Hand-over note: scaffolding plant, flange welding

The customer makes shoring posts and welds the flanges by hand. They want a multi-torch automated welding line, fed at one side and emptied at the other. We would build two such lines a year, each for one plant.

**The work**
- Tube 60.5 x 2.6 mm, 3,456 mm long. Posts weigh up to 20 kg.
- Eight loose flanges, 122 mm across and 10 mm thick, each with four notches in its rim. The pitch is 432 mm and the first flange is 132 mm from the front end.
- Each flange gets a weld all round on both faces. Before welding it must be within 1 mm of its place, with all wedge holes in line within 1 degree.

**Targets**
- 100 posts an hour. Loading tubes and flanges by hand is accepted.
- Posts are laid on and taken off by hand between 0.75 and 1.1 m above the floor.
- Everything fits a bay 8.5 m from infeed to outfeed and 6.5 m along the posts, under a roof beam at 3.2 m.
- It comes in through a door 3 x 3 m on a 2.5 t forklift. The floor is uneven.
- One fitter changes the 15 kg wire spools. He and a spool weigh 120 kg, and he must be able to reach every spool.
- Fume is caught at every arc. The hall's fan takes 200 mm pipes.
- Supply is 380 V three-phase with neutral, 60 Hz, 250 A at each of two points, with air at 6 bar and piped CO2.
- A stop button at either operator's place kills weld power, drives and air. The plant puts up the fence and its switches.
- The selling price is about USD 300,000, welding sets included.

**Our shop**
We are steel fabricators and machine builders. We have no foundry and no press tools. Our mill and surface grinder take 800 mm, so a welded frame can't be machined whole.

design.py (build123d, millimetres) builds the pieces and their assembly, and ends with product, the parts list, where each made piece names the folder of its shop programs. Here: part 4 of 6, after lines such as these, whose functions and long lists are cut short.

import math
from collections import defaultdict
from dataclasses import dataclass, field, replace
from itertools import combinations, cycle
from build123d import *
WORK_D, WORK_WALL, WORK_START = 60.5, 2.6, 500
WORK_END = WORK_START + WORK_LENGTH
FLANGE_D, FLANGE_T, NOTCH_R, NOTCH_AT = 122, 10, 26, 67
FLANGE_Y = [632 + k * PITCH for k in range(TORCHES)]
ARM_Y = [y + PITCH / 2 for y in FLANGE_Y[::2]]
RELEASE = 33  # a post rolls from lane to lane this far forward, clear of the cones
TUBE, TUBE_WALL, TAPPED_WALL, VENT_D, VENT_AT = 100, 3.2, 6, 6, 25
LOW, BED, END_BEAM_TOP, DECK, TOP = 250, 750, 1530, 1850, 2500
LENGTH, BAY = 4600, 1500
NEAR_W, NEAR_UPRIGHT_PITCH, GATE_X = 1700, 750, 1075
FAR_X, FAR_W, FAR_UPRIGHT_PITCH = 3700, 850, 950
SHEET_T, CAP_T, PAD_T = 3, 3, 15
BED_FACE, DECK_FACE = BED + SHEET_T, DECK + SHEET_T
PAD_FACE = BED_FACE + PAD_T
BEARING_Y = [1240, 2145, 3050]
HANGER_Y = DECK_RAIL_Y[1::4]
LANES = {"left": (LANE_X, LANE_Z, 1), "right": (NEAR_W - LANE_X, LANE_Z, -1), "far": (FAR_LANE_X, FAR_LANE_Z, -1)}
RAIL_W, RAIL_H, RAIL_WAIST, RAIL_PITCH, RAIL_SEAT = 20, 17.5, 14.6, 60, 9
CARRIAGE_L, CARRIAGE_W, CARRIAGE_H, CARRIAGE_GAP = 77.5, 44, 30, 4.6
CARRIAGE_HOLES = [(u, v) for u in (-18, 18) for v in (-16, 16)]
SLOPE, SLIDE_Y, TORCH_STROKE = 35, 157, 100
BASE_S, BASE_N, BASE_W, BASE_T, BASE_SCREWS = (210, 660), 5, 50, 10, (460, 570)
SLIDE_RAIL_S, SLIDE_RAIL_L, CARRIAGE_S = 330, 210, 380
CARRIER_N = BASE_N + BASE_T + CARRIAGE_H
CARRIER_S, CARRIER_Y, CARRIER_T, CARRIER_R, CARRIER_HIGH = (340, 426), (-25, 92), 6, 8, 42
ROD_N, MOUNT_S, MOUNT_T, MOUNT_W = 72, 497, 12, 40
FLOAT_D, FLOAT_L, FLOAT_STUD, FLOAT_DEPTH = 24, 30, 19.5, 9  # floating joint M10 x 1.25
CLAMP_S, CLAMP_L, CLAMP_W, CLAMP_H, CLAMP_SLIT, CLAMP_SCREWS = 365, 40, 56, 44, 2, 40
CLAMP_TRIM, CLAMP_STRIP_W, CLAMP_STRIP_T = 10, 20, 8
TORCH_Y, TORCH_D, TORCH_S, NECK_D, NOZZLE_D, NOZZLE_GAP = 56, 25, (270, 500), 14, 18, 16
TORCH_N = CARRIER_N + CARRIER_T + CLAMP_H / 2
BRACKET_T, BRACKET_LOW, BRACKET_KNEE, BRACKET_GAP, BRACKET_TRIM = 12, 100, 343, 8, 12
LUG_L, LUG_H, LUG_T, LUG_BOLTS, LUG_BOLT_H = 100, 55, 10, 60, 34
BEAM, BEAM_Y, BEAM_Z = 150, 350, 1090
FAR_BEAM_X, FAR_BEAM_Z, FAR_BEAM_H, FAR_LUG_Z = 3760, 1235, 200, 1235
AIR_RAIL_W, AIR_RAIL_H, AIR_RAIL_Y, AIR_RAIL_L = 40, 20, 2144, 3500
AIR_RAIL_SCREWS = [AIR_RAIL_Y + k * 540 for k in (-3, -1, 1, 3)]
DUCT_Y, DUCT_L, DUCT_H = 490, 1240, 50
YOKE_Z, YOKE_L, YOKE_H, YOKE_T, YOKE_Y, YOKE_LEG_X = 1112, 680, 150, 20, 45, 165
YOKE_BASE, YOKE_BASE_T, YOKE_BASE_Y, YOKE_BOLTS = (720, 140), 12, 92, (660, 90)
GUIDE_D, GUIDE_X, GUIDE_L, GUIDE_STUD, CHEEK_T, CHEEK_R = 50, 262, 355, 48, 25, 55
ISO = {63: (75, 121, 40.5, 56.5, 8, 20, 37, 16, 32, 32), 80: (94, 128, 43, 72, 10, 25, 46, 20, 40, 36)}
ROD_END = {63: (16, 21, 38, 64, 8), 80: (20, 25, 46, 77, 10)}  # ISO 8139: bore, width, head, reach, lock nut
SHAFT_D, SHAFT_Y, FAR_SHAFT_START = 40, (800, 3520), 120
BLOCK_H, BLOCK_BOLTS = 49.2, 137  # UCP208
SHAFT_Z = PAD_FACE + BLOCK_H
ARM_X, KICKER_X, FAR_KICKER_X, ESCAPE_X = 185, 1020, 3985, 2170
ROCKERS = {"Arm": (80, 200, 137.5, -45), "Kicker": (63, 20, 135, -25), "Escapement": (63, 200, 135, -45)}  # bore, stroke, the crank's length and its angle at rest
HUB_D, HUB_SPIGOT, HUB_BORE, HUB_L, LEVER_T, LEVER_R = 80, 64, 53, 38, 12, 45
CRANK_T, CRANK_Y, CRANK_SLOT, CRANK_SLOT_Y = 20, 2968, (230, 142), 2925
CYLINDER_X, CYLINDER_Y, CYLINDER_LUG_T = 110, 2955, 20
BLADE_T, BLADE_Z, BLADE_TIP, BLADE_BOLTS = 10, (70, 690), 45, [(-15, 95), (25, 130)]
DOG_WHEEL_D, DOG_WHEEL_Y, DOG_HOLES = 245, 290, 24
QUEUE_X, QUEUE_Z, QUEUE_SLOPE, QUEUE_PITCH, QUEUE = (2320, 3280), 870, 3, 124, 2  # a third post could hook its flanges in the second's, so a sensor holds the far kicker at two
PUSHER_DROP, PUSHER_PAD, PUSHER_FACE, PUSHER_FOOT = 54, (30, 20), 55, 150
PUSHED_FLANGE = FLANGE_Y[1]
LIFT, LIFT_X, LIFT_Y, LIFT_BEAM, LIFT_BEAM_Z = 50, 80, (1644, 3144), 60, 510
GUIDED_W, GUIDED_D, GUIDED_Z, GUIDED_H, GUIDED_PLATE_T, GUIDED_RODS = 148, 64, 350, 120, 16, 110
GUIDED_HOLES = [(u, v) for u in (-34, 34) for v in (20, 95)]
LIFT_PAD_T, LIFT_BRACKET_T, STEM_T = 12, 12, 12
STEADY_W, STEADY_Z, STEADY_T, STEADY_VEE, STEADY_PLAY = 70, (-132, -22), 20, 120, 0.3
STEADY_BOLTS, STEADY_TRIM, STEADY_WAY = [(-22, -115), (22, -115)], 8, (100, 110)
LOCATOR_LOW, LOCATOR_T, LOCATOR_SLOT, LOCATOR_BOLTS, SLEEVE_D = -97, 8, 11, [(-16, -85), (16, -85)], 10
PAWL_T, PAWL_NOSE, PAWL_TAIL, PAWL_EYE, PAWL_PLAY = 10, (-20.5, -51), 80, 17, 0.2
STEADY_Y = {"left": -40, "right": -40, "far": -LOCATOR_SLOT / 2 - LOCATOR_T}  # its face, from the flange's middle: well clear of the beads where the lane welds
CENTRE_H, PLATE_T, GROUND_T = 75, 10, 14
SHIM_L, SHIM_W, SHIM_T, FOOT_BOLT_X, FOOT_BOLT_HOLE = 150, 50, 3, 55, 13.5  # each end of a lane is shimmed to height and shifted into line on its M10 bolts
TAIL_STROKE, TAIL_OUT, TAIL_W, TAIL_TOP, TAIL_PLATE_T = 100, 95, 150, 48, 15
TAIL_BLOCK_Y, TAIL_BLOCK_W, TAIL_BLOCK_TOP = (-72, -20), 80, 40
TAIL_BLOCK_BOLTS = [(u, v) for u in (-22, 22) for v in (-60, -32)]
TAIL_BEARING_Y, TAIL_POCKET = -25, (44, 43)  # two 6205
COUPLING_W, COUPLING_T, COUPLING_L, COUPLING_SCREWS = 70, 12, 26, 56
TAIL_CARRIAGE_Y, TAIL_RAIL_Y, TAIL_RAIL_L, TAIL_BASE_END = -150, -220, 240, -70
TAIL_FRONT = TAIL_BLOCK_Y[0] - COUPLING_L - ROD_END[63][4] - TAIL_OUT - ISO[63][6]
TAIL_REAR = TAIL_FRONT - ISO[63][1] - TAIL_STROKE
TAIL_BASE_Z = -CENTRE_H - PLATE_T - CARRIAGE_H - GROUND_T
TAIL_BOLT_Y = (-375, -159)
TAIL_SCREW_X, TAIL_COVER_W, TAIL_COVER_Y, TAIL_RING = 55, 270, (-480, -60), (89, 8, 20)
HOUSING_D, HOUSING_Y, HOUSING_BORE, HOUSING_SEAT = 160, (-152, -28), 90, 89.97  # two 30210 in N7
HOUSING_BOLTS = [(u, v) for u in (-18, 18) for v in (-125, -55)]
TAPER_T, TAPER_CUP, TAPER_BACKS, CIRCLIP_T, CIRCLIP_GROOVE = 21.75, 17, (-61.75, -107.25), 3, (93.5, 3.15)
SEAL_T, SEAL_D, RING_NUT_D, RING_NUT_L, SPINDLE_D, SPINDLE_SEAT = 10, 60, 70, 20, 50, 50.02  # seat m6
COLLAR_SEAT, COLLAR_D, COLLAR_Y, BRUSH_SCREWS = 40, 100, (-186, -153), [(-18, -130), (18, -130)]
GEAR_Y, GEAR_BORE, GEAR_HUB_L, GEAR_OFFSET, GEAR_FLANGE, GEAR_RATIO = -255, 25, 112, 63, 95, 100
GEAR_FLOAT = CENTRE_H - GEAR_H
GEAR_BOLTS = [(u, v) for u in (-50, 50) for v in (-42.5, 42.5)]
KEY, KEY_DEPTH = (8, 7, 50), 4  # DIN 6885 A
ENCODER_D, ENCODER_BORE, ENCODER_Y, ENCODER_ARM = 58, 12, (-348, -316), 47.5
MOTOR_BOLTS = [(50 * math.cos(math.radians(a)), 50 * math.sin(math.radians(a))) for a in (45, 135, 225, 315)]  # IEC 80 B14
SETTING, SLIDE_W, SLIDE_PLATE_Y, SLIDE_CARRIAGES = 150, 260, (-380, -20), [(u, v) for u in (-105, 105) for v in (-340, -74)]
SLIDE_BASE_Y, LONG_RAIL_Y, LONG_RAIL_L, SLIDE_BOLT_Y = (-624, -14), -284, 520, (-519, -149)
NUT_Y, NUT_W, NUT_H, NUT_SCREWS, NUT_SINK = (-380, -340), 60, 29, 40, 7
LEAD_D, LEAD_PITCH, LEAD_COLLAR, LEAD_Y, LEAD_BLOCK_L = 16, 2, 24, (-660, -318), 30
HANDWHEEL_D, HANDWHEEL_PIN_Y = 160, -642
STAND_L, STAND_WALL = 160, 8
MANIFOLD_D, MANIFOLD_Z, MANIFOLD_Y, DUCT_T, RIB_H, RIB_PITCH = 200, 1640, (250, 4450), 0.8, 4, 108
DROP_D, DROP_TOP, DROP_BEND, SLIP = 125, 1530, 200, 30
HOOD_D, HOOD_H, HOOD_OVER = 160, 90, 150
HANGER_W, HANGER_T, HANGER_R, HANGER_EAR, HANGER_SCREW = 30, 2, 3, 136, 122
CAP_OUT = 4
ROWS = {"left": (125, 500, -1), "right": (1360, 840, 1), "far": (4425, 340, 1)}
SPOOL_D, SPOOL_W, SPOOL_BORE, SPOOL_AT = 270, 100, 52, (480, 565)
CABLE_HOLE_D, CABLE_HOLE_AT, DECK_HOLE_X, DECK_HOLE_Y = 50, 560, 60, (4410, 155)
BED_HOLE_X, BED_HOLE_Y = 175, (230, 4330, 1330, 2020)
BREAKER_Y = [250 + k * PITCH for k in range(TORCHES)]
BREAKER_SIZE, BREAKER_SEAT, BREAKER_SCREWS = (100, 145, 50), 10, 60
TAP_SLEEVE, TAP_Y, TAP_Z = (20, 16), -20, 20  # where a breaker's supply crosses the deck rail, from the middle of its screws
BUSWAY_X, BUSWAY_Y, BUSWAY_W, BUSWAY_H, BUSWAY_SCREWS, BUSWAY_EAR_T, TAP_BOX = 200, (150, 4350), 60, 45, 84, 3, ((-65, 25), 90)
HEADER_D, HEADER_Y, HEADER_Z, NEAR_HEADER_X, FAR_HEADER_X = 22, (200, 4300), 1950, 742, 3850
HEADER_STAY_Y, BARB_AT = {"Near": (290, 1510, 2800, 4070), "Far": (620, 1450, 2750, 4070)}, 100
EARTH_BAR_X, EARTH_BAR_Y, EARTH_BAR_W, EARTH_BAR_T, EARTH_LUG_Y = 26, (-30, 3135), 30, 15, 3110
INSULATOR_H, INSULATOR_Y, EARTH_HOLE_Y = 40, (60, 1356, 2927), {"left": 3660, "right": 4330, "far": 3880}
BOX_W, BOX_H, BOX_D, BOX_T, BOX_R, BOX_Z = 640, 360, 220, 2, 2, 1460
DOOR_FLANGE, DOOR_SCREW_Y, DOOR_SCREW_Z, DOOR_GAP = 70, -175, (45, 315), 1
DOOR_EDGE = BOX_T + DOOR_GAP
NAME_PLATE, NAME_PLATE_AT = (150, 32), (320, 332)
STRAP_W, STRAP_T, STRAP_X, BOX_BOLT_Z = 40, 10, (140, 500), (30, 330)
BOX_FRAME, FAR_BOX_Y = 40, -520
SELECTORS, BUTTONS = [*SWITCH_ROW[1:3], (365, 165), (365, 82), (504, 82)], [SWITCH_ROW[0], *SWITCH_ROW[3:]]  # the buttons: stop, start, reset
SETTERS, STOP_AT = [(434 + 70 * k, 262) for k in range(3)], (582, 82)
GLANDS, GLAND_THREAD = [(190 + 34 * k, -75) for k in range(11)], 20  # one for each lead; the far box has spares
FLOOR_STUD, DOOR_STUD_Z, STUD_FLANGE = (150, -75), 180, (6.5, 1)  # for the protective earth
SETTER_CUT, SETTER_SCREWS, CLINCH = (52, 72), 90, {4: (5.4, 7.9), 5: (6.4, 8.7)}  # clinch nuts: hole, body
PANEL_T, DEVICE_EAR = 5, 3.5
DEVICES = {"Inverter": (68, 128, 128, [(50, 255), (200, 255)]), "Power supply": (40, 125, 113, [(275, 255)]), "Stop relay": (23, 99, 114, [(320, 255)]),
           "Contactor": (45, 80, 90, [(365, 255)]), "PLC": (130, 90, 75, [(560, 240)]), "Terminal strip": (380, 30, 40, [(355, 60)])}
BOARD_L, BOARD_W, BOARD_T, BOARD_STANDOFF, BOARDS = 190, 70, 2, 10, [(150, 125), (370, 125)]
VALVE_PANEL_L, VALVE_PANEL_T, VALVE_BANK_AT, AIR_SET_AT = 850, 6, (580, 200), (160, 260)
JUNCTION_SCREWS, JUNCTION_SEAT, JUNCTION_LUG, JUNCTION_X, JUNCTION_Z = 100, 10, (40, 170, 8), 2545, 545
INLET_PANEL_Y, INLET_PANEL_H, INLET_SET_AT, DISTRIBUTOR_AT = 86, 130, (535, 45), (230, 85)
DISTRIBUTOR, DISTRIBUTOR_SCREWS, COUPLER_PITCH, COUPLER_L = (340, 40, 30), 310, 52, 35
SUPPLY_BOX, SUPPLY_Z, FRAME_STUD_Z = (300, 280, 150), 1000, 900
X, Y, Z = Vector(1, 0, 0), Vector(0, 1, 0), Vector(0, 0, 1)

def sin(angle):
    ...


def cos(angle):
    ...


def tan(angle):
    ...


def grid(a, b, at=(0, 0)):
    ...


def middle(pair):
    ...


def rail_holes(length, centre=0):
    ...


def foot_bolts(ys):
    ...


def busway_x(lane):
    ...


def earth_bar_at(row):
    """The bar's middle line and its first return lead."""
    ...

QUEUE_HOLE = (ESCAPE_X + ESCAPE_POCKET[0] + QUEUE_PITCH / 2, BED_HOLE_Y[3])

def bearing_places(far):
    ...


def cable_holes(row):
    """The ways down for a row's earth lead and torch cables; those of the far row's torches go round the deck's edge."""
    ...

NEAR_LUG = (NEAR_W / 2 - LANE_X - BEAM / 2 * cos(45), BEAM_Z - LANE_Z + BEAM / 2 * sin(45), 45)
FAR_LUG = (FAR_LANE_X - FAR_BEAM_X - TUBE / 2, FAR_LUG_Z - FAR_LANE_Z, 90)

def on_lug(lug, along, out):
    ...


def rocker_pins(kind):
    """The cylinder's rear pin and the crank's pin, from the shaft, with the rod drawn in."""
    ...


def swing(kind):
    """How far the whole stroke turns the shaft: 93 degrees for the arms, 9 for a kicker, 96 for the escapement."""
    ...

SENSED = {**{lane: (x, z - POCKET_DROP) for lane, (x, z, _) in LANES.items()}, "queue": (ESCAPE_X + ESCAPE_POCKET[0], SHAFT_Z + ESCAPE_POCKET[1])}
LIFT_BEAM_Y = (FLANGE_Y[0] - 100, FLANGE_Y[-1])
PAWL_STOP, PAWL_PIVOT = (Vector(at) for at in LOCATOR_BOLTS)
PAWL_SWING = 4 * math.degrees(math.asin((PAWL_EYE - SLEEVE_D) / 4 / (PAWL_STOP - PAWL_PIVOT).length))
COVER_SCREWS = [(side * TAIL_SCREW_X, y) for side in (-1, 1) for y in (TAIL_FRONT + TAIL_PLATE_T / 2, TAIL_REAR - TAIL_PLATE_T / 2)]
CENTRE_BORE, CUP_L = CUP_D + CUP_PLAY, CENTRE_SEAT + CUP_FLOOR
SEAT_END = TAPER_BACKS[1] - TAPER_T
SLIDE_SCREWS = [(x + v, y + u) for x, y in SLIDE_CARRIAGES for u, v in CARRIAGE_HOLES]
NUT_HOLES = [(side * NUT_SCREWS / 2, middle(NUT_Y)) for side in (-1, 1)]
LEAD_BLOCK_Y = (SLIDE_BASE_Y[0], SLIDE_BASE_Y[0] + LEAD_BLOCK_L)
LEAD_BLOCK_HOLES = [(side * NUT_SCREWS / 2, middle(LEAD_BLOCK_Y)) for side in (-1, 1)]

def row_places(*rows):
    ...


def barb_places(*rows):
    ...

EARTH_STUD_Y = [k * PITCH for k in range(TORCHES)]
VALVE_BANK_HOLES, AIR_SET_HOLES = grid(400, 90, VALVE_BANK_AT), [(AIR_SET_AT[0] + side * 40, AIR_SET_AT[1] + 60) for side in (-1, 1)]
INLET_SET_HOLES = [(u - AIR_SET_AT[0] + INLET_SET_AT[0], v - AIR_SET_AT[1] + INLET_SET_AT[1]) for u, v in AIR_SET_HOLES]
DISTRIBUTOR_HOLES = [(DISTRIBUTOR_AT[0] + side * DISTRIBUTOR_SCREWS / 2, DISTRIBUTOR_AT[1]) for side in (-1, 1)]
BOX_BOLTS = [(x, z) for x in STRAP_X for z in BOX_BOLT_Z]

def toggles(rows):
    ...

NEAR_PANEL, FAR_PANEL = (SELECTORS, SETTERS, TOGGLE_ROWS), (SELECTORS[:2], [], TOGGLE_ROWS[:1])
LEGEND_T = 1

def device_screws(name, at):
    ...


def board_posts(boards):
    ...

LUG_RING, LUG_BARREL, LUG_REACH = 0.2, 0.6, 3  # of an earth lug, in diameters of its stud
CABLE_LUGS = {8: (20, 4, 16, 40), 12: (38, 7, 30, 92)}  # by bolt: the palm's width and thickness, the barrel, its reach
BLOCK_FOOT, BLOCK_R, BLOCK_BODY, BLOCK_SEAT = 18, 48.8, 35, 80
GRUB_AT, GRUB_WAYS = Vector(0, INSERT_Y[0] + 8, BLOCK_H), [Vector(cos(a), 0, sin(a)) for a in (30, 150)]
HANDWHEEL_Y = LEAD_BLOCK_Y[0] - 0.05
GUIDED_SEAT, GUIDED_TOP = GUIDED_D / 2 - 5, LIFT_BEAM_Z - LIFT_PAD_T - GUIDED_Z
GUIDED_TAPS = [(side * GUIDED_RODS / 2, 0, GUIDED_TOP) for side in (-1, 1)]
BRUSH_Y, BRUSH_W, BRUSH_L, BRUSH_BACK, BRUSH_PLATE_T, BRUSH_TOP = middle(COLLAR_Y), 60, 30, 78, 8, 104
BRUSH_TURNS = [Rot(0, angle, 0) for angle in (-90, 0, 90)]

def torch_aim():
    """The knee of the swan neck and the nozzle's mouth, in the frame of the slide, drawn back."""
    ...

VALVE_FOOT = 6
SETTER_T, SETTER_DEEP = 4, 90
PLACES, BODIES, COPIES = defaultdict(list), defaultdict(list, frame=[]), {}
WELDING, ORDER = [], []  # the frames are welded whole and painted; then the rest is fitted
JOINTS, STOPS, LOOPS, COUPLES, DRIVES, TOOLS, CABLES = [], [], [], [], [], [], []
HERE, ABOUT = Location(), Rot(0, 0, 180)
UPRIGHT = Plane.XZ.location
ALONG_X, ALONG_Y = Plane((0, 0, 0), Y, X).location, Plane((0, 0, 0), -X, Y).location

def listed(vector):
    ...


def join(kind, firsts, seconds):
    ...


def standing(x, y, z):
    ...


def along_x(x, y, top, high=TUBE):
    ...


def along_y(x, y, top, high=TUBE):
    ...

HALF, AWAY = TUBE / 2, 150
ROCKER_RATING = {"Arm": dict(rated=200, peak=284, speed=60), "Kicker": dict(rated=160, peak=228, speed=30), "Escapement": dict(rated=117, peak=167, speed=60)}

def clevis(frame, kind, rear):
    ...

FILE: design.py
def rocker(shop, frame, name, kind, x, lever_piece, way_out, far=False):
    """A shaft with four levers, worked through a crank by a cylinder that swings on its rear eye."""
    bore, stroke, _, angle = ROCKERS[kind]
    size, pivot = "Arm" if kind == "Arm" else "Kicker", Pos(x, 0, SHAFT_Z)
    bearings, start = bearing_places(far), FAR_SHAFT_START if far else SHAFT_Y[0]
    rear, pin = (Vector(x, CYLINDER_Y, SHAFT_Z) + p for p in rocker_pins(kind))
    frame.put("Bearing pad", [Pos(x, y, BED_FACE) for y in bearings], Z * AWAY)
    clevis(frame, kind, rear)

    shaft = shop.at(pivot).on(name).aside()
    bar = shaft.put("Far rocking shaft" if far else "Rocking shaft", [Pos(0, start, 0) * ALONG_Y])
    plates = {y: (lever_piece, Pos(0, y - LEVER_T / 2, 0) * ALONG_Y, Pos(0, y + LEVER_T / 2, 0) * UPRIGHT) for y in ARM_Y}
    plates[CRANK_Y] = (f"{size} crank", Pos(0, CRANK_Y + LEVER_T, 0) * UPRIGHT, Pos(0, CRANK_Y + CRANK_T, 0) * UPRIGHT * Rot(0, 0, angle))
    if far:
        plates[DOG_WHEEL_Y] = ("Dog wheel", Pos(0, DOG_WHEEL_Y - LEVER_T / 2, 0) * ALONG_Y, Pos(0, DOG_WHEEL_Y + LEVER_T / 2, 0) * UPRIGHT)
    levers = []
    for y in sorted([*plates, *bearings], reverse=True):
        on_from_the_front = -Y * (y - start + 70)
        if y in plates:
            piece, hub_place, plate_place = plates[y]
            unit = shaft.aside()
            hub = unit.put("Hub", [hub_place])
            plate = unit.put(piece, [plate_place], (Y if y == CRANK_Y else -Y) * 30)
            join("weld", plate, hub)
            bush = unit.at(hub_place).put("Locking bush", [Pos(0, 0, HUB_L)], Z * 40)
            shaft.fit(unit, f"{name} hub {y:g}", on_from_the_front)
            join("clamp", bush * 2, hub + bar)
            levers += plate * (piece == lever_piece)
        else:
            seat = [Pos(0, y, -BLOCK_H)]
            housing = [copy for piece in ("Pillow block", "Pillow block outer ring") for copy in shaft.on("frame").place(piece, seat)]
            shaft.step(housing + shaft.place("Pillow block inner ring", seat), on_from_the_front)
            for out in GRUB_WAYS:
                shaft.screws("Set screw", 8, 8, [seat[0].position + GRUB_AT + out * (SHAFT_D / 2 + 8)], out)
    shop.fit(shaft, f"{name} shaft", Z * 215, way_out * 600)
    shop.screws("Flange bolt", 14, 35, [(x + side * BLOCK_BOLTS / 2, y, PAD_FACE + BLOCK_FOOT) for y in bearings for side in (-1, 1)], Z, clear=110)

    _, bare, _, _, _, _, shoulder, thread, _, eye = ISO[bore]
    eye_pin, _, _, reach, lock = ROD_END[bore]
    cylinder = shop.at(Plane(rear, Y.cross(pin - rear), pin - rear).location * Pos(0, 0, eye + bare + stroke)).aside()
    barrel, rod = cylinder.on(f"{name} barrel"), cylinder.on(f"{name} rod")
    unit = cylinder.step(barrel.place(f"{kind} cylinder") + rod.place(f"{kind} cylinder rod"))
    rod.put(f"Thin nut M{thread}x1.5", [Pos(0, 0, shoulder)], Z * 50)
    rod.put(f"{size} rod end", [Pos(0, 0, shoulder + lock + reach)], Z * 50)
    shop.fit(cylinder, f"{name} cylinder", X * 85, -Y * 30, -Z * 40, -Y * 80)
    shop.put("Shoulder screw 16x70", [Pos(rear.X, 2 * BAY - CYLINDER_LUG_T, rear.Z) * UPRIGHT], -Y * 95)
    shop.on(name).put(f"Shoulder screw {eye_pin}x{eye_pin * 5 // 4 + 5}", [Pos(pin.X, CRANK_Y, pin.Z) * UPRIGHT], -Y * 60, Z * 200)

    shop.joint(name, "hinge", name, (x, BEARING_Y[1], SHAFT_Z), -Y, (0, swing(kind)))
    shop.joint(f"{name} barrel", "hinge", f"{name} barrel", rear, -Y)
    barrel.joint(f"{name} rod", "slide", f"{name} rod", (0, 0, 0), Z, (0, stroke))
    LOOPS.append({"between": [f"{name} rod", name], "at": listed(pin), "axis": [0, 1, 0]})
    DRIVES.append({"joint": name, "by": unit, **ROCKER_RATING[kind]})
    return levers[::-1], barrel


def arm_blades(shop):
    arms = shop.at(Pos(ARM_X, 0, SHAFT_Z)).on("arms")
    arms.put("Arm blade", [Pos(0, y - LEVER_T / 2, 0) * UPRIGHT for y in ARM_Y], -X * 300)
    arms.screws("Flange bolt", 10, 20, [(u, y - LEVER_T / 2 - BLADE_T, v) for u, v in BLADE_BOLTS for y in ARM_Y], -Y)


# ---------------------------------------------------------------- lanes
def locator(spot, name):
    """Two cheeks and a pawl, bolted through two sleeves to the steady."""
    outside = LOCATOR_SLOT / 2 + LOCATOR_T
    cheek = Pos(0, outside, 0) * UPRIGHT
    spot.put("Locator", [ABOUT * cheek], Y * 30)
    stop, _ = spot.put("Locator sleeve", [Pos(u, LOCATOR_SLOT / 2, v) * UPRIGHT for u, v in LOCATOR_BOLTS], Y * 30)
    pawl, = spot.on(name).put("Pawl", [Pos(0, PAWL_T / 2, 0) * UPRIGHT], Y * 30)
    spot.put("Locator", [cheek], Y * 30)
    spot.screws("Flange bolt", 6, 60, [(u, outside, v) for u, v in LOCATOR_BOLTS], Y)
    spot.put("Nut M6", [Pos(u, -outside - STEADY_T, v) * UPRIGHT for u, v in LOCATOR_BOLTS], -Y * 30)
    limits = (0, round(PAWL_SWING, 2))
    spot.joint(name, "hinge", name, (PAWL_PIVOT.X, 0, PAWL_PIVOT.Y), -Y, limits)
    STOPS.extend({"joint": name, "at": end, "between": [pawl, stop]} for end in limits)


def lift(shop, frame, lane):
    """A beam under the bed raises a steady beside each flange; in the far lane each steady carries a locator.
    It runs on 3 bar, so that a stray flange stalls it with 700 N, which bends the tube by only 90 N/mm2; its reed switches then bar the weld."""
    x, z, side = LANES[lane]
    name, beam_x, turn, face = f"{lane} lift", x - side * LIFT_X, HERE if side > 0 else ABOUT, STEADY_Y[lane]
    frame.put("Lift bracket", [Pos(beam_x, y - GUIDED_D / 2, GUIDED_Z) * UPRIGHT for y in LIFT_Y], Y * AWAY)
    seats = [Pos(beam_x, y, GUIDED_Z) for y in LIFT_Y]
    for seat in seats:
        unit = shop.step(shop.place("Lift cylinder", [seat]) + shop.on(name).place("Lift cylinder plate", [seat]), Y * AWAY)
    shop.screws("Cap screw", 8, 70, [(beam_x + u, y + GUIDED_SEAT, GUIDED_Z + v) for u, v in GUIDED_HOLES for y in LIFT_Y], Y, clear=10)
    moving = shop.on(name)
    beam = moving.welding().aside()
    beam.put("Lift beam", [along_y(beam_x, LIFT_BEAM_Y[0], LIFT_BEAM_Z + LIFT_BEAM, LIFT_BEAM)])
    beam.put("Lift pad", [Pos(beam_x, y, LIFT_BEAM_Z - LIFT_PAD_T) for y in LIFT_Y], -Z * AWAY)
    shop.fit(beam, f"{name} beam", Z * 20, side * X * 40, Y * LENGTH)
    moving.screws("Cap screw", 10, 25, [(beam_x + u, y, LIFT_BEAM_Z) for u, _, _ in GUIDED_TAPS for y in LIFT_Y], Z, clear=60)
    stems = replace(beam, steps=shop.steps)  # welded on with the beam in place, in line with the lane, and painted by brush
    stems.put("Far locator stem" if lane == "far" else "Near locator stem",
              [Pos(x, y + face - STEADY_T - STEM_T / 2, LIFT_BEAM_Z) * turn * Pos(0, STEM_T / 2, 0) * UPRIGHT for y in FLANGE_Y], side * X * 5, Z * 300)
    steadies = []
    for k, y in enumerate(FLANGE_Y, 1):
        spot, seat = moving.at(Pos(x, y, z - LIFT)), [Pos(0, face, 0) * UPRIGHT]
        if lane == "far":
            fixture = spot.aside()
            steadies += fixture.put("Steady", seat)
            locator(fixture, f"pawl {k}")
            spot.fit(fixture, f"locator {k}", Z * AWAY)
        else:
            steadies += spot.put("Steady", seat, Z * AWAY)
        spot.screws("Flange bolt", 6, 30, [(u, face, v) for u, v in STEADY_BOLTS], Y)
    shop.air_slide(name, (beam_x, LIFT_Y[1], LIFT_BEAM_Z), Z, (0, LIFT), *unit, rated=825, peak=1178, speed=50)
    TOOLS.append({"on": steadies[4], "at": [x, FLANGE_Y[4] + face - STEADY_T / 2, z - LIFT], "payload_kg": PAYLOAD})

def pusher(shop, frame, lane):
    """Once the tailstock is back and the lift is down, a cylinder like the slides' pushes on a flange until the post is off the headstock's cone.
    Returns a bench on that cylinder."""
    (x, z, side), name = LANES[lane], f"{lane} pusher"
    nose = PUSHED_FLANGE - RELEASE + FLANGE_T / 2 + TORCH_STROKE + PUSHER_FACE
    place = Pos(x, nose, z - PUSHER_DROP) * UPRIGHT
    frame.put("Far pusher mount" if lane == "far" else "Near pusher mount", [place], Z * 60)
    fixed = shop.at(place * Rot(0, 0, -90 * side))
    moving, pad, up = fixed.on(name), PUSHER_FACE - PUSHER_PAD[1], -side * X * 130
    unit = fixed.step(fixed.place("Torch cylinder") + moving.place("Torch cylinder rod"), -Z * 60, up)
    fixed.put("Nose nut", [Pos(0, 0, MOUNT_T)], Z * 50, up)
    moving.put("Thin nut M10x1.25", [Pos(0, 0, pad - 5)], Z * 30, up)
    moving.put("Pusher pad", [Pos(0, 0, pad)], Z * 20, up)
    fixed.air_slide(name, (0, 0, 0), Z, (0, TORCH_STROKE), *unit, rated=205, peak=295, speed=100)
    return fixed


def rail(bench, piece, length, place, clear, *first):
    """A profile rail with its screws; it lies along x of its place. first: its way from under what bridges it."""
    bench.put(piece, [place], *first, Z * clear)
    bench.at(place).screws("Cap screw", 5, 16, [(s, 0, RAIL_SEAT) for s in rail_holes(length)], Z, clear=clear)


def footing(end, frame, lane, ys, z):
    """Under each pair of bolts: a tapped pad or stand on the frame, and a shim whose top is at z."""
    frame, top = replace(frame, frame=end.frame), z - SHIM_T
    if lane == "far":
        frame.put("Lane stand", [along_x(-STAND_L / 2, y, top) for y in ys], Z * AWAY)
    else:
        frame.put("Bed pad", [Pos(0, y, top - SHEET_T - PAD_T) for y in ys], -Z * AWAY)
    end.put("Shim", [Pos(0, y, top) for y in ys], Z * AWAY)


def tailstock(end, frame, lane):
    """end: a bench at the post's end, facing into it. It is built on the bench and bolted down. Returns a bench on its cylinder."""
    name, centre, rail_z, hand = f"{lane} tailstock", f"{lane} centre", TAIL_BASE_Z + GROUND_T, LANES[lane][2]
    footing(end, frame, lane, TAIL_BOLT_Y, TAIL_BASE_Z)
    fixed = end.aside()
    base = fixed.put("Tailstock base", [Pos(0, 0, TAIL_BASE_Z)])
    join("weld", fixed.put("Tailstock front", [Pos(0, TAIL_FRONT + TAIL_PLATE_T, 0) * UPRIGHT], Z * AWAY), base)
    rail(fixed, "Tailstock rail", TAIL_RAIL_L, Pos(0, TAIL_RAIL_Y, rail_z) * Rot(0, 0, 90), 200, Y * 130)
    slide = fixed.on(name)
    slide.put("Carriage", [Pos(0, TAIL_CARRIAGE_Y, rail_z) * Rot(0, 0, 90)], Y * 100)
    seat = Plane((0, TAIL_FRONT, 0), hand * X, Y).location
    unit = fixed.step(fixed.place("Tailstock cylinder", [seat]) + slide.place("Tailstock cylinder rod", [seat * Pos(0, 0, TAIL_OUT)]), -Y * 175, Z * AWAY)
    fixed.screws("Cap screw", 8, 30, [(u, TAIL_FRONT + TAIL_PLATE_T, v) for u, v in grid(ISO[63][3], ISO[63][3])], Y, Z * AWAY, clear=15)
    rear = fixed.aside()
    plate = rear.put("Tailstock rear", [Pos(0, TAIL_REAR, 0) * UPRIGHT])
    if lane != "far":
        join("weld", rear.put("Tailstock ring", [Pos(0, TAIL_REAR - TAIL_PLATE_T, 0) * UPRIGHT], -Y * 30), plate)
    fixed.fit(rear, f"{name} rear", -Y * 10, Z * 250)
    fixed.screws("Cap screw", 6, 30, [(side * TAIL_SCREW_X, TAIL_REAR - TAIL_PLATE_T, TAIL_BASE_Z + GROUND_T / 2) for side in (-1, 1)], -Y)
    slide.put("Thin nut M16x1.5", [Pos(0, TAIL_BLOCK_Y[0] - COUPLING_L, 0) * UPRIGHT], Y * 50)

    head = slide.aside()
    body = head.put("Centre block")
    head.put("Centre foot", [Pos(0, 0, -CENTRE_H - PLATE_T)], -Z * 30)
    head.screws("Cap screw", 8, 25, [(u, v, -CENTRE_H - PLATE_T) for u, v in TAIL_BLOCK_BOLTS], -Z)
    head.put("Rod coupling", [Pos(0, TAIL_BLOCK_Y[0], 0) * UPRIGHT], -Y * 30)
    head.screws("Cap screw", 6, 25, [(u, TAIL_BLOCK_Y[0] - COUPLING_T, v) for u, v in grid(COUPLING_SCREWS, COUPLING_SCREWS)], -Y)
    cup = head.put("Bearing cup", [Pos(0, TAIL_BLOCK_Y[1] - CUP_L, 0) * ALONG_Y], Y * 50)
    join("glue", cup, body)
    running = head.aside()
    cone = running.on(centre).put("Live centre", [ALONG_Y])
    for y in (TAIL_BEARING_Y, TAIL_BEARING_Y - 15):
        seats = [Pos(0, y, 0) * UPRIGHT]
        outer, inner = running.step(running.place("Centre bearing outer ring", seats) + running.on(centre).place("Centre bearing inner ring", seats), -Y * 50)
        join("press", [inner], cone)
        join("glue", [outer], cup)
    head.fit(running, centre, Y * 70)
    fixed.fit(head, f"{name} head", Y * 120, Z * AWAY)
    slide.screws("Cap screw", 5, 16, [(v, TAIL_CARRIAGE_Y + u, -CENTRE_H) for u, v in CARRIAGE_HOLES], Z, clear=AWAY)

    end.fit(fixed, name, Z * 180, Y * AWAY, -hand * X * 700)
    end.screws("Flange bolt", 10, 35, [(u, v, rail_z) for u, v in foot_bolts(TAIL_BOLT_Y)], Z, clear=AWAY)
    end.put("Tailstock cover", [Pos(0, 0, TAIL_TOP)], Z * 50)
    end.screws("Cap screw", 6, 16, [(u, v, TAIL_TOP + SHEET_T) for u, v in COVER_SCREWS], Z, Y * AWAY, -hand * X * 700)
    end.air_slide(name, (0, TAIL_CARRIAGE_Y, 0), Y, (-TAIL_OUT, TAIL_STROKE - TAIL_OUT), *unit, rated=1300, peak=1870, speed=70)
    slide.joint(centre, "hinge", centre, (0, TAIL_BEARING_Y - 15, 0), Y)
    return end.at(seat)


def headstock(end, lane, hand):
    """Built on the bench, on its plate; hand is the side that the motor lies on."""
    name, drive = f"{lane} spindle", f"{lane} motor"
    fixed = end.aside()
    turning, fast = fixed.on(name), fixed.on(drive)
    housing = fixed.put("Headstock housing", [ALONG_Y])
    cones = []
    for back, out, facing in zip(TAPER_BACKS, (Y, -Y), (ALONG_Y, UPRIGHT)):
        seat = Pos(0, back, 0) * facing
        join("snap", fixed.put("Circlip", [seat * Pos(0, 0, -CIRCLIP_T)], out * 60), housing)
        cup, cone = fixed.step(fixed.place("Taper bearing cup", [seat]) + turning.place("Taper bearing cone", [seat]), out * 60)
        join("press", [cup], housing)
        cones.append(cone)
    join("press", fixed.put("Front seal", [Pos(0, HOUSING_Y[1], 0) * UPRIGHT], Y * 30), housing)
    spindle = turning.put("Spindle", [ALONG_Y], Y * 330)
    join("press", cones, spindle)
    turning.put("Ring nut", [Pos(0, SEAT_END - RING_NUT_L, 0) * ALONG_Y], -Y * 230)
    join("press", fixed.put("Rear seal", [Pos(0, SEAT_END - RING_NUT_L, 0) * ALONG_Y], -Y * 220), housing)
    join("press", turning.put("Earth collar", [Pos(0, COLLAR_Y[0], 0) * ALONG_Y], -Y * 200), spindle)
    fixed.step(fixed.place("Brush holder") + fixed.place("Brush", BRUSH_TURNS), -Y * 240)
    fixed.screws("Cap screw", 6, 20, [(u, v, CENTRE_H + BRUSH_PLATE_T) for u, v in BRUSH_SCREWS], Z)
    turning.put("Spindle key", [Plane((KEY_DEPTH - GEAR_BORE / 2, GEAR_Y, 0), Y, -X).location], -X * 20)
    box, motor = Pos(0, GEAR_Y, 0) * (ABOUT if hand > 0 else HERE), Plane((hand * GEAR_FLANGE, GEAR_Y, GEAR_OFFSET), hand * Z, -hand * X).location
    _, wheel, worm = fixed.step(fixed.place("Gearbox case", [box]) + turning.place("Gearbox wheel", [Pos(0, GEAR_Y, 0) * ALONG_Y]) + fast.place("Gearbox worm", [motor]), -Y * 170)
    plate = fixed.at(Pos(0, 0, -CENTRE_H - PLATE_T)).aside()
    plate.put("Headstock plate")
    plate.put("Gearbox bush", [Pos(u, GEAR_Y + v, 0) for u, v in GEAR_BOLTS], Z * 30)
    fixed.fit(plate, f"{lane} headstock plate", -Z * 30)
    fixed.screws("Cap screw", 10, 25, [(u, v, -CENTRE_H - PLATE_T) for u, v in HOUSING_BOLTS], -Z)
    fixed.screws("Flange bolt", 8, 30, [(u, GEAR_Y + v, -CENTRE_H - PLATE_T - GEAR_FLOAT) for u, v in GEAR_BOLTS], -Z)
    seat = [Pos(0, ENCODER_Y[1], 0) * ALONG_Y]
    join("clamp", fixed.step(fixed.place("Encoder", seat) + turning.place("Encoder hub", seat), -Y * 50)[1:], spindle)
    fixed.screws("Cap screw", 8, 20, [(0, ENCODER_Y[1] - 2, ENCODER_ARM)], -Y)

    def finish():
        """The motor goes on last, as it hangs over the plate's screws."""
        unit = end.step(end.place("Motor stator", [motor]) + end.on(drive).place("Motor rotor", [motor]), hand * X * 50, Y * 60, Z * 55, Y * 320)
        for side in (-1, 1):
            end.screws("Flange bolt", 6, 20, [(hand * (GEAR_FLANGE - 10), GEAR_Y + u, GEAR_OFFSET + v) for u, v in MOTOR_BOLTS if side * u > 0], -hand * X, side * Y * 10, Z * 130)
        DRIVES.append({"joint": name, "by": unit, "rated": 118, "peak": 155, "speed": 60})

    end.joint(name, "hinge", name, (0, middle(TAPER_BACKS), 0), Y)
    end.joint(drive, "hinge", drive, (hand * GEAR_FLANGE, GEAR_Y, GEAR_OFFSET), X)
    COUPLES.append({"follows": drive, "drive": name, "ratio": GEAR_RATIO, "between": [worm, wheel], "unit": True})
    TOOLS.append({"on": spindle[0], "at": end.point(0, 0, 0), "payload_kg": PAYLOAD})
    return fixed, finish


def length_setting(end, frame, lane, unit):
    """end: a bench at the post's far end, on the top of the sliding plate; unit: what stands on that plate."""
    name, wheel, bed_z = f"{lane} length", f"{lane} handwheel", -PLATE_T - CARRIAGE_H
    axis_z, slide = -PLATE_T - CARRIAGE_H / 2, end.on(name)
    footing(end, frame, lane, SLIDE_BOLT_Y, bed_z - GROUND_T)
    end.put("Slide bed", [Pos(0, 0, bed_z - GROUND_T)], Z * AWAY)
    end.screws("Flange bolt", 10, 35, [(u, v, bed_z) for u, v in foot_bolts(SLIDE_BOLT_Y)], Z)
    for x in sorted({x for x, _ in SLIDE_CARRIAGES}):
        rail(end, "Length rail", LONG_RAIL_L, Pos(x, LONG_RAIL_Y, bed_z) * Rot(0, 0, 90), 60)
    for y in sorted({y for _, y in SLIDE_CARRIAGES}, reverse=True):
        slide.put("Carriage", [Pos(x, v, bed_z) * Rot(0, 0, 90) for x, v in SLIDE_CARRIAGES if v == y], Y * (SLIDE_BASE_Y[0] - CARRIAGE_L - y))
    unit = replace(slide, steps=unit.steps)
    lead_nut = unit.put("Lead nut", [Pos(0, middle(NUT_Y), -PLATE_T) * Rot(0, 180, 0)], -Z * 50)
    unit.screws("Cap screw", 6, 30, [(u, v, NUT_SINK - PLATE_T - NUT_H) for u, v in NUT_HOLES], -Z)
    screw = unit.on(wheel).put("Lead screw", [Pos(0, 0, axis_z) * ALONG_Y], -Y * 70)
    unit.on(wheel).put("Stop nut M16", [Pos(0, NUT_Y[1], axis_z) * ALONG_Y], Y * 24, -Z * 50)
    end.fit(unit, f"{name} slide", Z * 50, -Y * 800)
    slide.screws("Cap screw", 5, 16, [(u, v, 0) for u, v in SLIDE_SCREWS], Z, clear=200)
    end.put("Lead bearing", [Pos(0, middle(LEAD_BLOCK_Y), bed_z)], -Y * 100)
    end.screws("Cap screw", 6, 30, [(u, v, bed_z + NUT_H - NUT_SINK) for u, v in LEAD_BLOCK_HOLES], Z, clear=10)
    end.on(wheel).put("Handwheel", [Pos(0, HANDWHEEL_Y, axis_z) * UPRIGHT], -Y * 60)
    join("press", end.on(wheel).put("Dowel 5x32", [Pos(0, HANDWHEEL_PIN_Y, axis_z - 16)], Z * 120), screw)
    end.joint(wheel, "hinge", wheel, (0, middle(LEAD_BLOCK_Y), axis_z), Y, (0, 360 * SETTING / LEAD_PITCH))
    end.joint(name, "slide", name, (0, middle(SLIDE_PLATE_Y), bed_z), -Y, (0, SETTING))
    COUPLES.append({"follows": name, "drive": wheel, "ratio": LEAD_PITCH / 360, "between": lead_nut + screw})


def lane_ends(shop, lane):
    x, z, _ = LANES[lane]
    return shop.at(Pos(x, WORK_START, z)), shop.at(Pos(x, WORK_END, z) * ABOUT)


def centres(shop, frame, lane):
    front, back = lane_ends(shop, lane)
    unit, finish = headstock(back.on(f"{lane} length"), lane, -LANES[lane][2])
    length_setting(back.at(Pos(0, 0, -CENTRE_H)), frame, lane, unit)
    finish()
    return tailstock(front, frame, lane)


# ---------------------------------------------------------------- torch beams and slides
def torch_stations(shop, lane):
    """A bench for each torch, on the post's axis, with x toward the beam."""
    x, z, side = LANES[lane]
    return [shop.at(Pos(x, y, z) * (HERE if side > 0 else ABOUT) * Pos(0, -SLIDE_Y, 0)) for y in FLANGE_Y]


def lugs(shop, lane, beam):
    reach, height, slant = FAR_LUG if lane == "far" else NEAR_LUG
    for spot in torch_stations(shop, lane):
        join("weld", spot.put("Torch lug", [Pos(reach, BRACKET_T / 2 + LUG_T, height) * UPRIGHT * Rot(0, 0, slant)], Vector(-sin(slant), 0, cos(slant)) * 30), beam)


def yoke(shop, frame, place, *way):
    """The black bracket at one end of the near torch beam."""
    end = shop.at(place)
    replace(frame, frame=end.frame).put("Yoke pad", [Pos(0, YOKE_BASE_Y, BED_FACE)], Z * AWAY)
    unit = end.aside()
    welded = unit.welding()
    welded.put("Yoke base", [Pos(0, YOKE_BASE_Y, PAD_FACE)])
    welded.put("Yoke leg", [standing(side * YOKE_LEG_X, YOKE_Y + HALF, PAD_FACE + YOKE_BASE_T) for side in (-1, 1)], Z * AWAY)
    welded.put("Yoke plate", [Pos(0, YOKE_Y, YOKE_Z) * UPRIGHT], -Y * AWAY)
    unit.put("Guide rod", [Pos(side * GUIDE_X, YOKE_Y, YOKE_Z) * ALONG_Y for side in (-1, 1)], Y * 60)
    for piece, under in (("Washer M20", 0), ("Nut M20", 3)):
        unit.put(piece, [Pos(side * GUIDE_X, YOKE_Y - YOKE_T - under, YOKE_Z) * UPRIGHT for side in (-1, 1)], -Y * 40)
    end.fit(unit, f"yoke {len(PLACES['Yoke base'])}", *way)
    end.screws("Flange bolt", 12, 25, [(u, v, PAD_FACE + YOKE_BASE_T) for u, v in grid(*YOKE_BOLTS, (0, YOKE_BASE_Y))], Z)


def air_rail(shop, place):
    """place: the middle of the beam's face, with z out of it."""
    face = shop.at(place)
    face.put("Air rail", [HERE], Z * 40)
    face.screws("Cap screw", 6, 30, [(0, y - AIR_RAIL_Y, AIR_RAIL_H) for y in AIR_RAIL_SCREWS], Z)
    return face


def near_beam(shop, frame):
    ends = [Pos(NEAR_W / 2, 0, 0), Pos(NEAR_W / 2, LENGTH, 0) * ABOUT]
    yoke(shop, frame, ends[0], Z * 200, Y * 150, -X * 1400)
    unit = shop.aside()
    beam = unit.put("Near torch beam", [Pos(NEAR_W / 2, BEAM_Y, BEAM_Z) * ALONG_Y * Rot(0, 0, 45)])
    for end in ends:
        join("weld", unit.at(end).put("Beam cheek", [Pos(0, BEAM_Y, YOKE_Z) * UPRIGHT], -Y * 30), beam)
    faces = {}
    for lane in ("left", "right"):
        lugs(unit, lane, beam)
        faces[lane] = air_rail(unit, Pos(NEAR_W / 2, AIR_RAIL_Y, BEAM_Z) * (HERE if lane == "left" else ABOUT) * Rot(0, -135, 0) * Pos(0, 0, BEAM / 2))
    shop.fit(unit, "near torch beam", Y * 100, X * 1300)
    yoke(shop, frame, ends[1], -Y * 450)
    shop.screws("Set screw", 10, 30, [(end * Pos(side * GUIDE_X, BEAM_Y - CHEEK_T / 2, YOKE_Z + CHEEK_R)).position for end in ends for side in (-1, 1)], Z, clear=60)
    return faces


def far_beam(shop, frame):
    beam = frame.put("Far torch beam", [Pos(FAR_BEAM_X, TUBE, FAR_BEAM_Z) * ALONG_Y], -X * AWAY)
    frame.put("Hose duct", [along_y(FAR_BEAM_X, DUCT_Y, FAR_BEAM_Z - FAR_BEAM_H / 2, DUCT_H)], -X * AWAY)
    frame.put("Beam gusset", [Pos(FAR_X + TUBE, HALF + LUG_T / 2, FAR_BEAM_Z) * UPRIGHT], X * AWAY)
    lugs(replace(shop, steps=WELDING), "far", beam)
    return air_rail(shop, Pos(FAR_BEAM_X, AIR_RAIL_Y, FAR_BEAM_Z) * ABOUT * Rot(0, 90, 0) * Pos(0, 0, HALF))


CYLINDER_SEAT = Plane((MOUNT_S, 0, ROD_N), -Y, -X).location


def torch_slide(spot, lane, number):
    name, lug = f"{lane} torch {number}", FAR_LUG if lane == "far" else NEAR_LUG
    unit = spot.aside()
    unit.put("Far torch bracket" if lane == "far" else "Near torch bracket", [Pos(0, BRACKET_T / 2, 0) * UPRIGHT])
    fixed = unit.at(Rot(0, -SLOPE, 0))
    moving, top = fixed.on(name), BASE_N + BASE_T
    base = fixed.put("Slide base", [Pos(0, 0, BASE_N)], Z * 30)
    join("weld", fixed.put("Cylinder mount", [Pos(MOUNT_S - MOUNT_T, 0, top) * ALONG_X], Z * 30), base)
    fixed.screws("Cap screw", 6, 25, [(s, 0, top) for s in BASE_SCREWS], Z)
    rail(fixed, "Torch rail", SLIDE_RAIL_L, Pos(SLIDE_RAIL_S, 0, top), 30)
    seat = [CYLINDER_SEAT]
    cylinder = fixed.step(fixed.place("Torch cylinder", seat) + moving.place("Torch cylinder rod", seat), X * 70)
    fixed.put("Nose nut", [seat[0] * Pos(0, 0, MOUNT_T)], -X * 50)
    moving.put("Thin nut M10x1.25", [Pos(CARRIER_S[1] + FLOAT_L, 0, ROD_N) * ALONG_X], -X * 30)
    moving.put("Floating joint", [Pos(CARRIER_S[1], 0, ROD_N) * ALONG_X], -X * 30)
    moving.put("Carriage", [Pos(CARRIAGE_S, 0, top)], -X * 220)
    moving.put("Torch carrier", [Pos(0, 0, CARRIER_N)], -X * 100)
    moving.screws("Cap screw", 5, 12, [(CARRIAGE_S + u, v, CARRIER_N + CARRIER_T) for u, v in CARRIAGE_HOLES], Z)
    moving.put("Thin nut M10x1.25", [Pos(CARRIER_S[1] - CARRIER_T - 5, 0, ROD_N) * ALONG_X], -X * 30)
    clamp = moving.put("Torch clamp", [Pos(CLAMP_S, TORCH_Y, CARRIER_N + CARRIER_T)], Z * 30)
    torch = moving.put("Torch", [Pos(0, TORCH_Y, TORCH_N)], -X * 200)
    join("clamp", clamp, torch)
    moving.put("Clamp strip", [Pos(CLAMP_S, TORCH_Y, CARRIER_N - CLAMP_STRIP_T)], Y * 70)
    moving.screws("Flange bolt", 6, 60, [(CLAMP_S, TORCH_Y + side * CLAMP_SCREWS / 2, TORCH_N + CLAMP_H / 2) for side in (-1, 1)], Z)
    spot.fit(unit, name, -Y * 20, -X * 1100 + Z * 40)
    spot.screws("Flange bolt", 10, 25, [(u, -BRACKET_T / 2, v) for u, v in (on_lug(lug, side * LUG_BOLTS / 2, LUG_BOLT_H) for side in (-1, 1))], -Y, -X * 1100, clear=25)
    fixed.air_slide(name, (CARRIAGE_S, 0, top), -X, (0, TORCH_STROKE), *cylinder, rated=175, peak=247, speed=100)
    TOOLS.append({"on": torch[0], "at": fixed.point(*torch_aim()[1]), "payload_kg": 1})  # the drag of its cable
    return fixed


# ---------------------------------------------------------------- extraction
def extraction(shop, lane):
    x, z, side = LANES[lane]
    shift = DROP_BEND if lane == "right" else 0
    start = Pos(x, MANIFOLD_Y[0], MANIFOLD_Z) * ALONG_Y
    duct = shop.put("Offset manifold" if shift else "Left manifold", [start], -side * X * 500)
    shop.put("Manifold hanger", [Pos(x, y, MANIFOLD_Z) for y in HANGER_Y], -Z * 230)
    shop.screws("Cap screw", 6, 10, [(x + u * HANGER_SCREW, y, DECK - TUBE - HANGER_T) for y in HANGER_Y for u in (-1, 1)], -Z)
    shop.put("Tapping screw 4.2x13", [Pos(x, y, MANIFOLD_Z - MANIFOLD_D / 2 - HANGER_T) * Rot(180, 0, 0) for y in HANGER_Y], -Z * 20)
    join("crimp", shop.put("Manifold cap", [start * Pos(0, 0, -CAP_OUT)], -Y * 50), duct)
    outlet = shop.put("Exhaust" if lane == "left" else "Riser", [Pos(x, MANIFOLD_Y[1], MANIFOLD_Z)], Y * 300)
    join("crimp", outlet, duct)
    drops = shop.put(f"{lane.capitalize()} drop", [Pos(x, y - shift, DROP_TOP) for y in FLANGE_Y], -Z * 40, -side * X * 500)
    join("crimp", drops, duct)
    join("crimp", shop.put("Hood", [Pos(x, y, z + HOOD_OVER + HOOD_H) * Rot(180, 0, 0) for y in FLANGE_Y], -Z * 40, -side * X * 500), drops)


# ---------------------------------------------------------------- decks
def welders(shop, row):
    """Each power source carries its feeder and spool. Returns a bench at each one's front."""
    front, _, facing = ROWS[row]
    spots = [shop.at(Pos(front, y, DECK_FACE) * (HERE if facing < 0 else ABOUT)) for y in row_places(row)]
    hub = Pos(SPOOL_AT[0], SPOOL_W / 2, SPOOL_AT[1]) * UPRIGHT
    for spot in spots:
        welder = spot.step([copy for piece in ("Welder case", "Welder front", "Welder back") for copy in spot.place(piece)], Z * 700)
        join("rests", welder[:1], ["Far deck sheet-1" if row == "far" else "Near deck sheet-1"])
        join("rests", spot.step(spot.place("Feeder frame") + spot.place("Feeder drive"), Z * 300)[:1], welder)
        spot.step(spot.place("Spool", [hub]) + spot.place("Spool wire", [hub]), -Y * 130)
        spot.put("Spool nut", [hub * Pos(0, 0, SPOOL_W)], -Y * 30)
    return spots


def deck_edge(lane):
    """The face of the deck rail that carries a lane's breakers."""
    return {"left": 0, "right": NEAR_W, "far": FAR_X + FAR_W}[lane]


def breakers(shop, lane, deck_rail):
    x, out = deck_edge(lane), -LANES[lane][2] * X
    sleeves = [Plane(origin=Vector(x, y + TAP_Y, DECK - HALF + TAP_Z) - out * TUBE, z_dir=out).location for y in BREAKER_Y]
    join("press", shop.put("Tap sleeve", sleeves, -out * (TUBE + 10), -Z * AWAY), [deck_rail])
    shop.put("Busway", [Pos(busway_x(lane), 0, DECK - TUBE)], -Z * AWAY, Y * LENGTH)
    shop.screws("Cap screw", 6, 10, [(busway_x(lane) + u * BUSWAY_SCREWS / 2, y, DECK - TUBE - BUSWAY_EAR_T) for y in HANGER_Y for u in (-1, 1)], -Z, clear=BUSWAY_H)
    places = [Plane((x, y, DECK - HALF), Z.cross(out), out).location for y in BREAKER_Y]
    shop.put("Breaker", places, out * 50)
    shop.screws("Cap screw", 5, 16, [(p * Pos(0, side * BREAKER_SCREWS / 2, BREAKER_SEAT)).position for p in places for side in (-1, 1)], out, clear=60)


def earth_bar(shop, row):
    """Each lane has its own, so that one lane's current finds no way home through another's spindle."""
    bar, top = shop.at(Pos(*earth_bar_at(row), DECK_FACE)), INSULATOR_H + EARTH_BAR_T
    aside = ROWS[row][2] * X * 100
    bar.put("Insulator", [Pos(0, y, 0) for y in INSULATOR_Y], Z * 15, aside)
    bar.put("Nut M8", [Pos(0, y, -SHEET_T) * Rot(180, 0, 0) for y in INSULATOR_Y], -Z * 130)
    bar.put("Earth bar", [Pos(0, 0, INSULATOR_H)], Y * LENGTH)
    bar.screws("Flange bolt", 8, 25, [(0, y, top) for y in INSULATOR_Y], Z, aside)
    bar.put("Return lug", [Pos(0, y, top) * (HERE if aside.X > 0 else ABOUT) for y in EARTH_STUD_Y], aside)
    bar.screws("Flange bolt", 8, 16, [(0, y, top + CABLE_LUGS[8][1]) for y in EARTH_STUD_Y], Z, aside, clear=15)
    bar.put("Earth lead lug", [Pos(0, EARTH_LUG_Y, top) * Rot(0, 0, 90)], aside)
    bar.screws("Flange bolt", 12, 35, [(0, EARTH_LUG_Y, top + CABLE_LUGS[12][1])], Z, aside)
    bar.put("Nut M12", [Pos(0, EARTH_LUG_Y, INSULATOR_H) * Rot(180, 0, 0)], -Z * 15, aside)


def gas_and_earth(shop, frame, name, x, rows, inlet):
    """inlet: the end of the header that takes the regulator."""
    stays = frame.put("Header stay", [Pos(x, y, DECK_FACE) * UPRIGHT for y in HEADER_STAY_Y[name]], Z * AWAY)
    header = replace(shop, steps=WELDING).put(f"{name} gas header", [Pos(x, HEADER_Y[0], HEADER_Z) * ALONG_Y], Y * LENGTH)
    join("weld", stays, header)
    for row in rows:
        earth_bar(shop, row)
    shop.put("Hose barb", [Pos(x, y, HEADER_Z + HEADER_D / 2) for y in barb_places(*rows)], Z * 30)
    for k, end in enumerate((Pos(x, HEADER_Y[0], HEADER_Z), Pos(x, HEADER_Y[1], HEADER_Z) * ABOUT)):
        join("crimp", shop.at(end).put("Gas regulator" if k == inlet else "Header cap", [ALONG_Y], -Y * 30), header)  # a nut presses its cutting ring into the tube


def grommets(shop):
    beds = [Pos(x + side * BED_HOLE_X, y, BED) for x, _, side in LANES.values() for y in BED_HOLE_Y]
    shop.put("Grommet", [*beds, Pos(*QUEUE_HOLE, BED)], Z * 200)
    shop.put("Grommet", [Pos(*at, DECK) for row in ROWS for at in cable_holes(row)], Z * 30)
    shop.put("Grommet", [Pos(x + DECK_HOLE_X, y, DECK) for x, y in zip((NEAR_HEADER_X, FAR_HEADER_X), DECK_HOLE_Y)], Z * AWAY)


def supply_box(shop, frame, x):
    back = Pos(x, LENGTH, SUPPLY_Z) * ALONG_Y
    frame.put("Box strap", [back], Y * AWAY)
    earth = Pos(x, LENGTH, FRAME_STUD_Z) * ALONG_Y
    frame.put("Weld stud", [earth], Y * AWAY)
    shop.put("Large earth lug", [earth], Y * 30)
    shop.put("Nut M10", [earth * Pos(0, 0, LUG_RING * 10)], Y * 30)
    face = shop.at(back * Pos(0, 0, STRAP_T))
    face.put("Supply box", [HERE], Z * 50)
    face.screws("Flange bolt", 8, 16, [(0, z, 7) for z in BOX_BOLT_Z], Z)


# ---------------------------------------------------------------- air and controls
def valve_panel(shop, frame, place):
    """place: the panel's low corner; the valves are on the face that its z points away from. Returns benches on the valve bank and the air set."""
    replace(frame, frame=place).put("Valve panel", [HERE], -Z * AWAY)
    bank, air_set = (shop.at(place * Pos(*at, 0) * Rot(0, 180, 0)) for at in (VALVE_BANK_AT, AIR_SET_AT))
    bank.put("Valve bank", [HERE], Y * 115, Z * AWAY)
    air_set.put("Air set", [HERE], Z * AWAY)
    shop.at(place).screws("Cap screw", 6, 12, [(u, v, -VALVE_FOOT) for u, v in (*VALVE_BANK_HOLES, *AIR_SET_HOLES)], -Z, clear=AWAY)
    return bank, air_set


def air_inlet(shop, frame):
    """The plant's air comes in under the far bed's front rail. Returns benches on its air set and distributor."""
    place = Pos(FAR_X + TUBE, INLET_PANEL_Y, BED - TUBE - INLET_PANEL_H) * UPRIGHT
    frame.put("Inlet panel", [place], -Y * AWAY)
    face = shop.at(place * Pos(0, 0, VALVE_PANEL_T))
    air_set, distributor = (face.at(Pos(*at, 0)) for at in (INLET_SET_AT, DISTRIBUTOR_AT))
    air_set.put("Air set", [HERE], Z * AWAY)
    face.screws("Cap screw", 6, 12, [(u, v, VALVE_FOOT) for u, v in INLET_SET_HOLES], Z)
    distributor.put("Air distributor", [HERE], Z * AWAY)
    face.screws("Cap screw", 6, 40, [(u, v, DISTRIBUTOR[2]) for u, v in DISTRIBUTOR_HOLES], Z)
    return air_set, distributor


def junction(shop, frame, piece, place, rise=0, more=()):
    """place: the foot of its lug, with z toward the box. Returns a bench on the box's back."""
    replace(frame, frame=place).put("Tall junction lug" if rise else "Junction lug", [HERE], Z * AWAY)
    face = shop.at(place * Pos(0, JUNCTION_LUG[1] / 2 + rise, JUNCTION_LUG[2]))
    face.step([copy for part in (piece, *more) for copy in face.place(part)], Z * 50)
    face.screws("Cap screw", 5, 16, [(0, side * JUNCTION_SCREWS / 2, JUNCTION_SEAT) for side in (-1, 1)], Z, clear=60)
    return face


def earth_stud(bench, place, sheet):
    """place: on the inside of the sheet, with z inward and x toward the wire."""
    spot, seat = bench.at(place), STUD_FLANGE[1]
    join("weld", spot.put("Earth stud", [HERE], Z * 20), sheet)
    spot.put("Earth lug", [Pos(0, 0, seat)], Z * 20)
    spot.put("Nut M5", [Pos(0, 0, seat + LUG_RING * 5)], Z * 20)

def control_box(box, name, panel, lanes):
    """box: a bench at the low left corner of its back."""
    shell = box.aside()
    walls = shell.put("Box shell")
    join("weld", shell.put("Box top", [Pos(0, 0, BOX_H - BOX_T)], Z * 30), walls)
    floor = shell.put("Box floor", [HERE], -Z * 30)
    join("weld", floor, walls)
    earth_stud(shell, Pos(*FLOOR_STUD, BOX_T) * Rot(0, 0, 90), floor)
    shell.put("Gland", [Pos(x, y, 0) * Rot(180, 0, 0) for x, y in GLANDS], -Z * 30)
    shell.put("Gland nut", [Pos(x, y, BOX_T) for x, y in GLANDS], Z * 15)
    box.fit(shell, f"{name} box", -Y * AWAY)

    plate = box.at(Pos(0, -BOX_T, 0) * UPRIGHT).aside()
    plate.put("Mounting plate")
    for piece, (*_, places) in DEVICES.items():
        places = places[:lanes]
        plate.put(piece, [Pos(*at, PANEL_T) for at in places], Z * 30)
        plate.screws("Pan screw", 4, 8, [(u, v, PANEL_T + DEVICE_EAR) for at in places for u, v in device_screws(piece, at)], Z)
    posts = board_posts(BOARDS[:lanes])
    plate.put("Board spacer", [Pos(u, v, PANEL_T) for u, v in posts], Z * 30)
    plate.put("Relay board", [Pos(*at, PANEL_T + BOARD_STANDOFF) for at in BOARDS[:lanes]], Z * 30)
    plate.screws("Pan screw", 3, 16, [(u, v, PANEL_T + BOARD_STANDOFF + BOARD_T) for u, v in posts], Z)
    box.fit(plate, f"{name} mounting plate", -Y * 300)
    box.screws("Flange bolt", 8, 16, [(x, -BOX_T - PANEL_T, z) for x, z in BOX_BOLTS], -Y)

    selectors, setters, rows = panel
    door = box.aside()
    leaf = door.put(f"{name} box door")
    for x, inward in ((DOOR_EDGE + BOX_T, X), (BOX_W - DOOR_EDGE - BOX_T, -X)):
        join("press", door.put("Clinch nut M5", [Plane((x, DOOR_SCREW_Y, z), Y, inward).location for z in DOOR_SCREW_Z], inward * 10), leaf)
    earth_stud(door, Pos(DOOR_EDGE + BOX_T, DOOR_SCREW_Y, DOOR_STUD_Z) * ALONG_X * Rot(0, 0, -90), leaf)
    face = door.at(Pos(0, -BOX_D, 0) * UPRIGHT)
    join("glue", face.put("Name plate", [Pos(*NAME_PLATE_AT, 0)], Z * 30), leaf)
    face.put("Legend plate", [Pos(*at, 0) for at in (*selectors, *BUTTONS, STOP_AT)], Z * 30)
    face.put("Push button", [Pos(*at, LEGEND_T) for at in BUTTONS], Z * 70)
    face.put("Selector", [Pos(*at, LEGEND_T) for at in selectors], Z * 70)
    face.put("Panel nut M22", [Pos(*at, -BOX_T - 6) for at in (*selectors, *BUTTONS)], -Z * 70)
    stop = face.at(Pos(*STOP_AT, LEGEND_T))
    stop.step(stop.place("Stop button body") + stop.place("Stop button head"), Z * 70)
    stop.put("Stop button nut", [Pos(0, 0, -LEGEND_T)], -Z * 70)
    stop.put("Stop button contacts", [HERE], -Z * 70)
    for x, z, count in rows:
        face.put({8: "Long", 6: "Middle", 2: "Short"}[count] + " legend strip", [Pos(x, z, 0)], Z * 30)
    face.put("Toggle", [Pos(*at, -BOX_T) for at in toggles(rows)], -Z * 40)
    face.put("Toggle nut", [Pos(*at, LEGEND_T) for at in toggles(rows)], Z * 40)
    if setters:
        holes = [(x, z + side * SETTER_SCREWS / 2) for x, z in setters for side in (-1, 1)]
        join("press", face.put("Clinch nut M4", [Pos(*at, -BOX_T) * Rot(180, 0, 0) for at in holes], -Z * 80), leaf)
        face.put("Speed setter", [Pos(*at, 0) for at in setters], Z * 100)
        face.screws("Pan screw", 4, 10, [(*at, SETTER_T) for at in holes], Z)
    box.fit(door, f"{name} door", -Y * AWAY)
    for x, out in ((0, -X), (BOX_W, X)):
        box.screws("Pan screw", 5, 10, [(x, DOOR_SCREW_Y, z) for z in DOOR_SCREW_Z], out)
    return floor


def control_boxes(shop, near, far):
    near.put("Box strap", [Pos(x, 0, BOX_Z) * UPRIGHT for x in STRAP_X], -Y * AWAY)
    near_box = shop.at(Pos(0, -STRAP_T, BOX_Z))
    floor = control_box(near_box, "Near", NEAR_PANEL, 2)
    join("glue", near_box.put("Edge pad", [HERE], -Z * 30), floor)
    x = FAR_X + FAR_W + BOX_FRAME / 2
    far.put("Box frame arm", [Pos(x, FAR_BOX_Y, BOX_Z + z) * ALONG_Y for z in BOX_BOLT_Z], X * AWAY)
    far.put("Box frame end", [standing(x, FAR_BOX_Y + BOX_FRAME / 2, BOX_Z + BOX_BOLT_Z[0] + BOX_FRAME / 2)], X * AWAY)
    far_box = shop.at(Pos(x + BOX_FRAME / 2, FAR_BOX_Y, BOX_Z) * Rot(0, 0, 90))
    control_box(far_box, "Far", FAR_PANEL, 1)
    return near_box, far_box


# ---------------------------------------------------------------- the line
PAYLOAD = 20


def work(shop, rockers, queue_skids):
    """One post between the far lane's centres, its notches down; one on the escapement; and one waiting behind it."""
    (x, z, _), tailstock_copies = LANES["far"], BODIES["far tailstock"] + BODIES["far centre"]
    shop.on("far centre").put("Work post", [Pos(x, WORK_START, z) * ALONG_Y * Rot(0, 0, 45)], -Y * RELEASE, Z * 75, X * 600)
    ORDER[-1]["aside"] = {copy: [0, -TAIL_OUT, 0] for copy in tailstock_copies}
    first, z = SENSED["queue"]
    join("rests", rockers, shop.on("escapement").put("Work post", [Pos(first, WORK_START - RELEASE, z) * ALONG_Y], Z * AWAY))
    for k in range(1, QUEUE):
        x = first + k * QUEUE_PITCH
        z = QUEUE_Z + (x - QUEUE_X[0]) * tan(QUEUE_SLOPE) + WORK_D / 2 / cos(QUEUE_SLOPE)
        join("rests", queue_skids, shop.put("Work post", [Pos(x, WORK_START - RELEASE, z) * ALONG_Y], Z * AWAY))
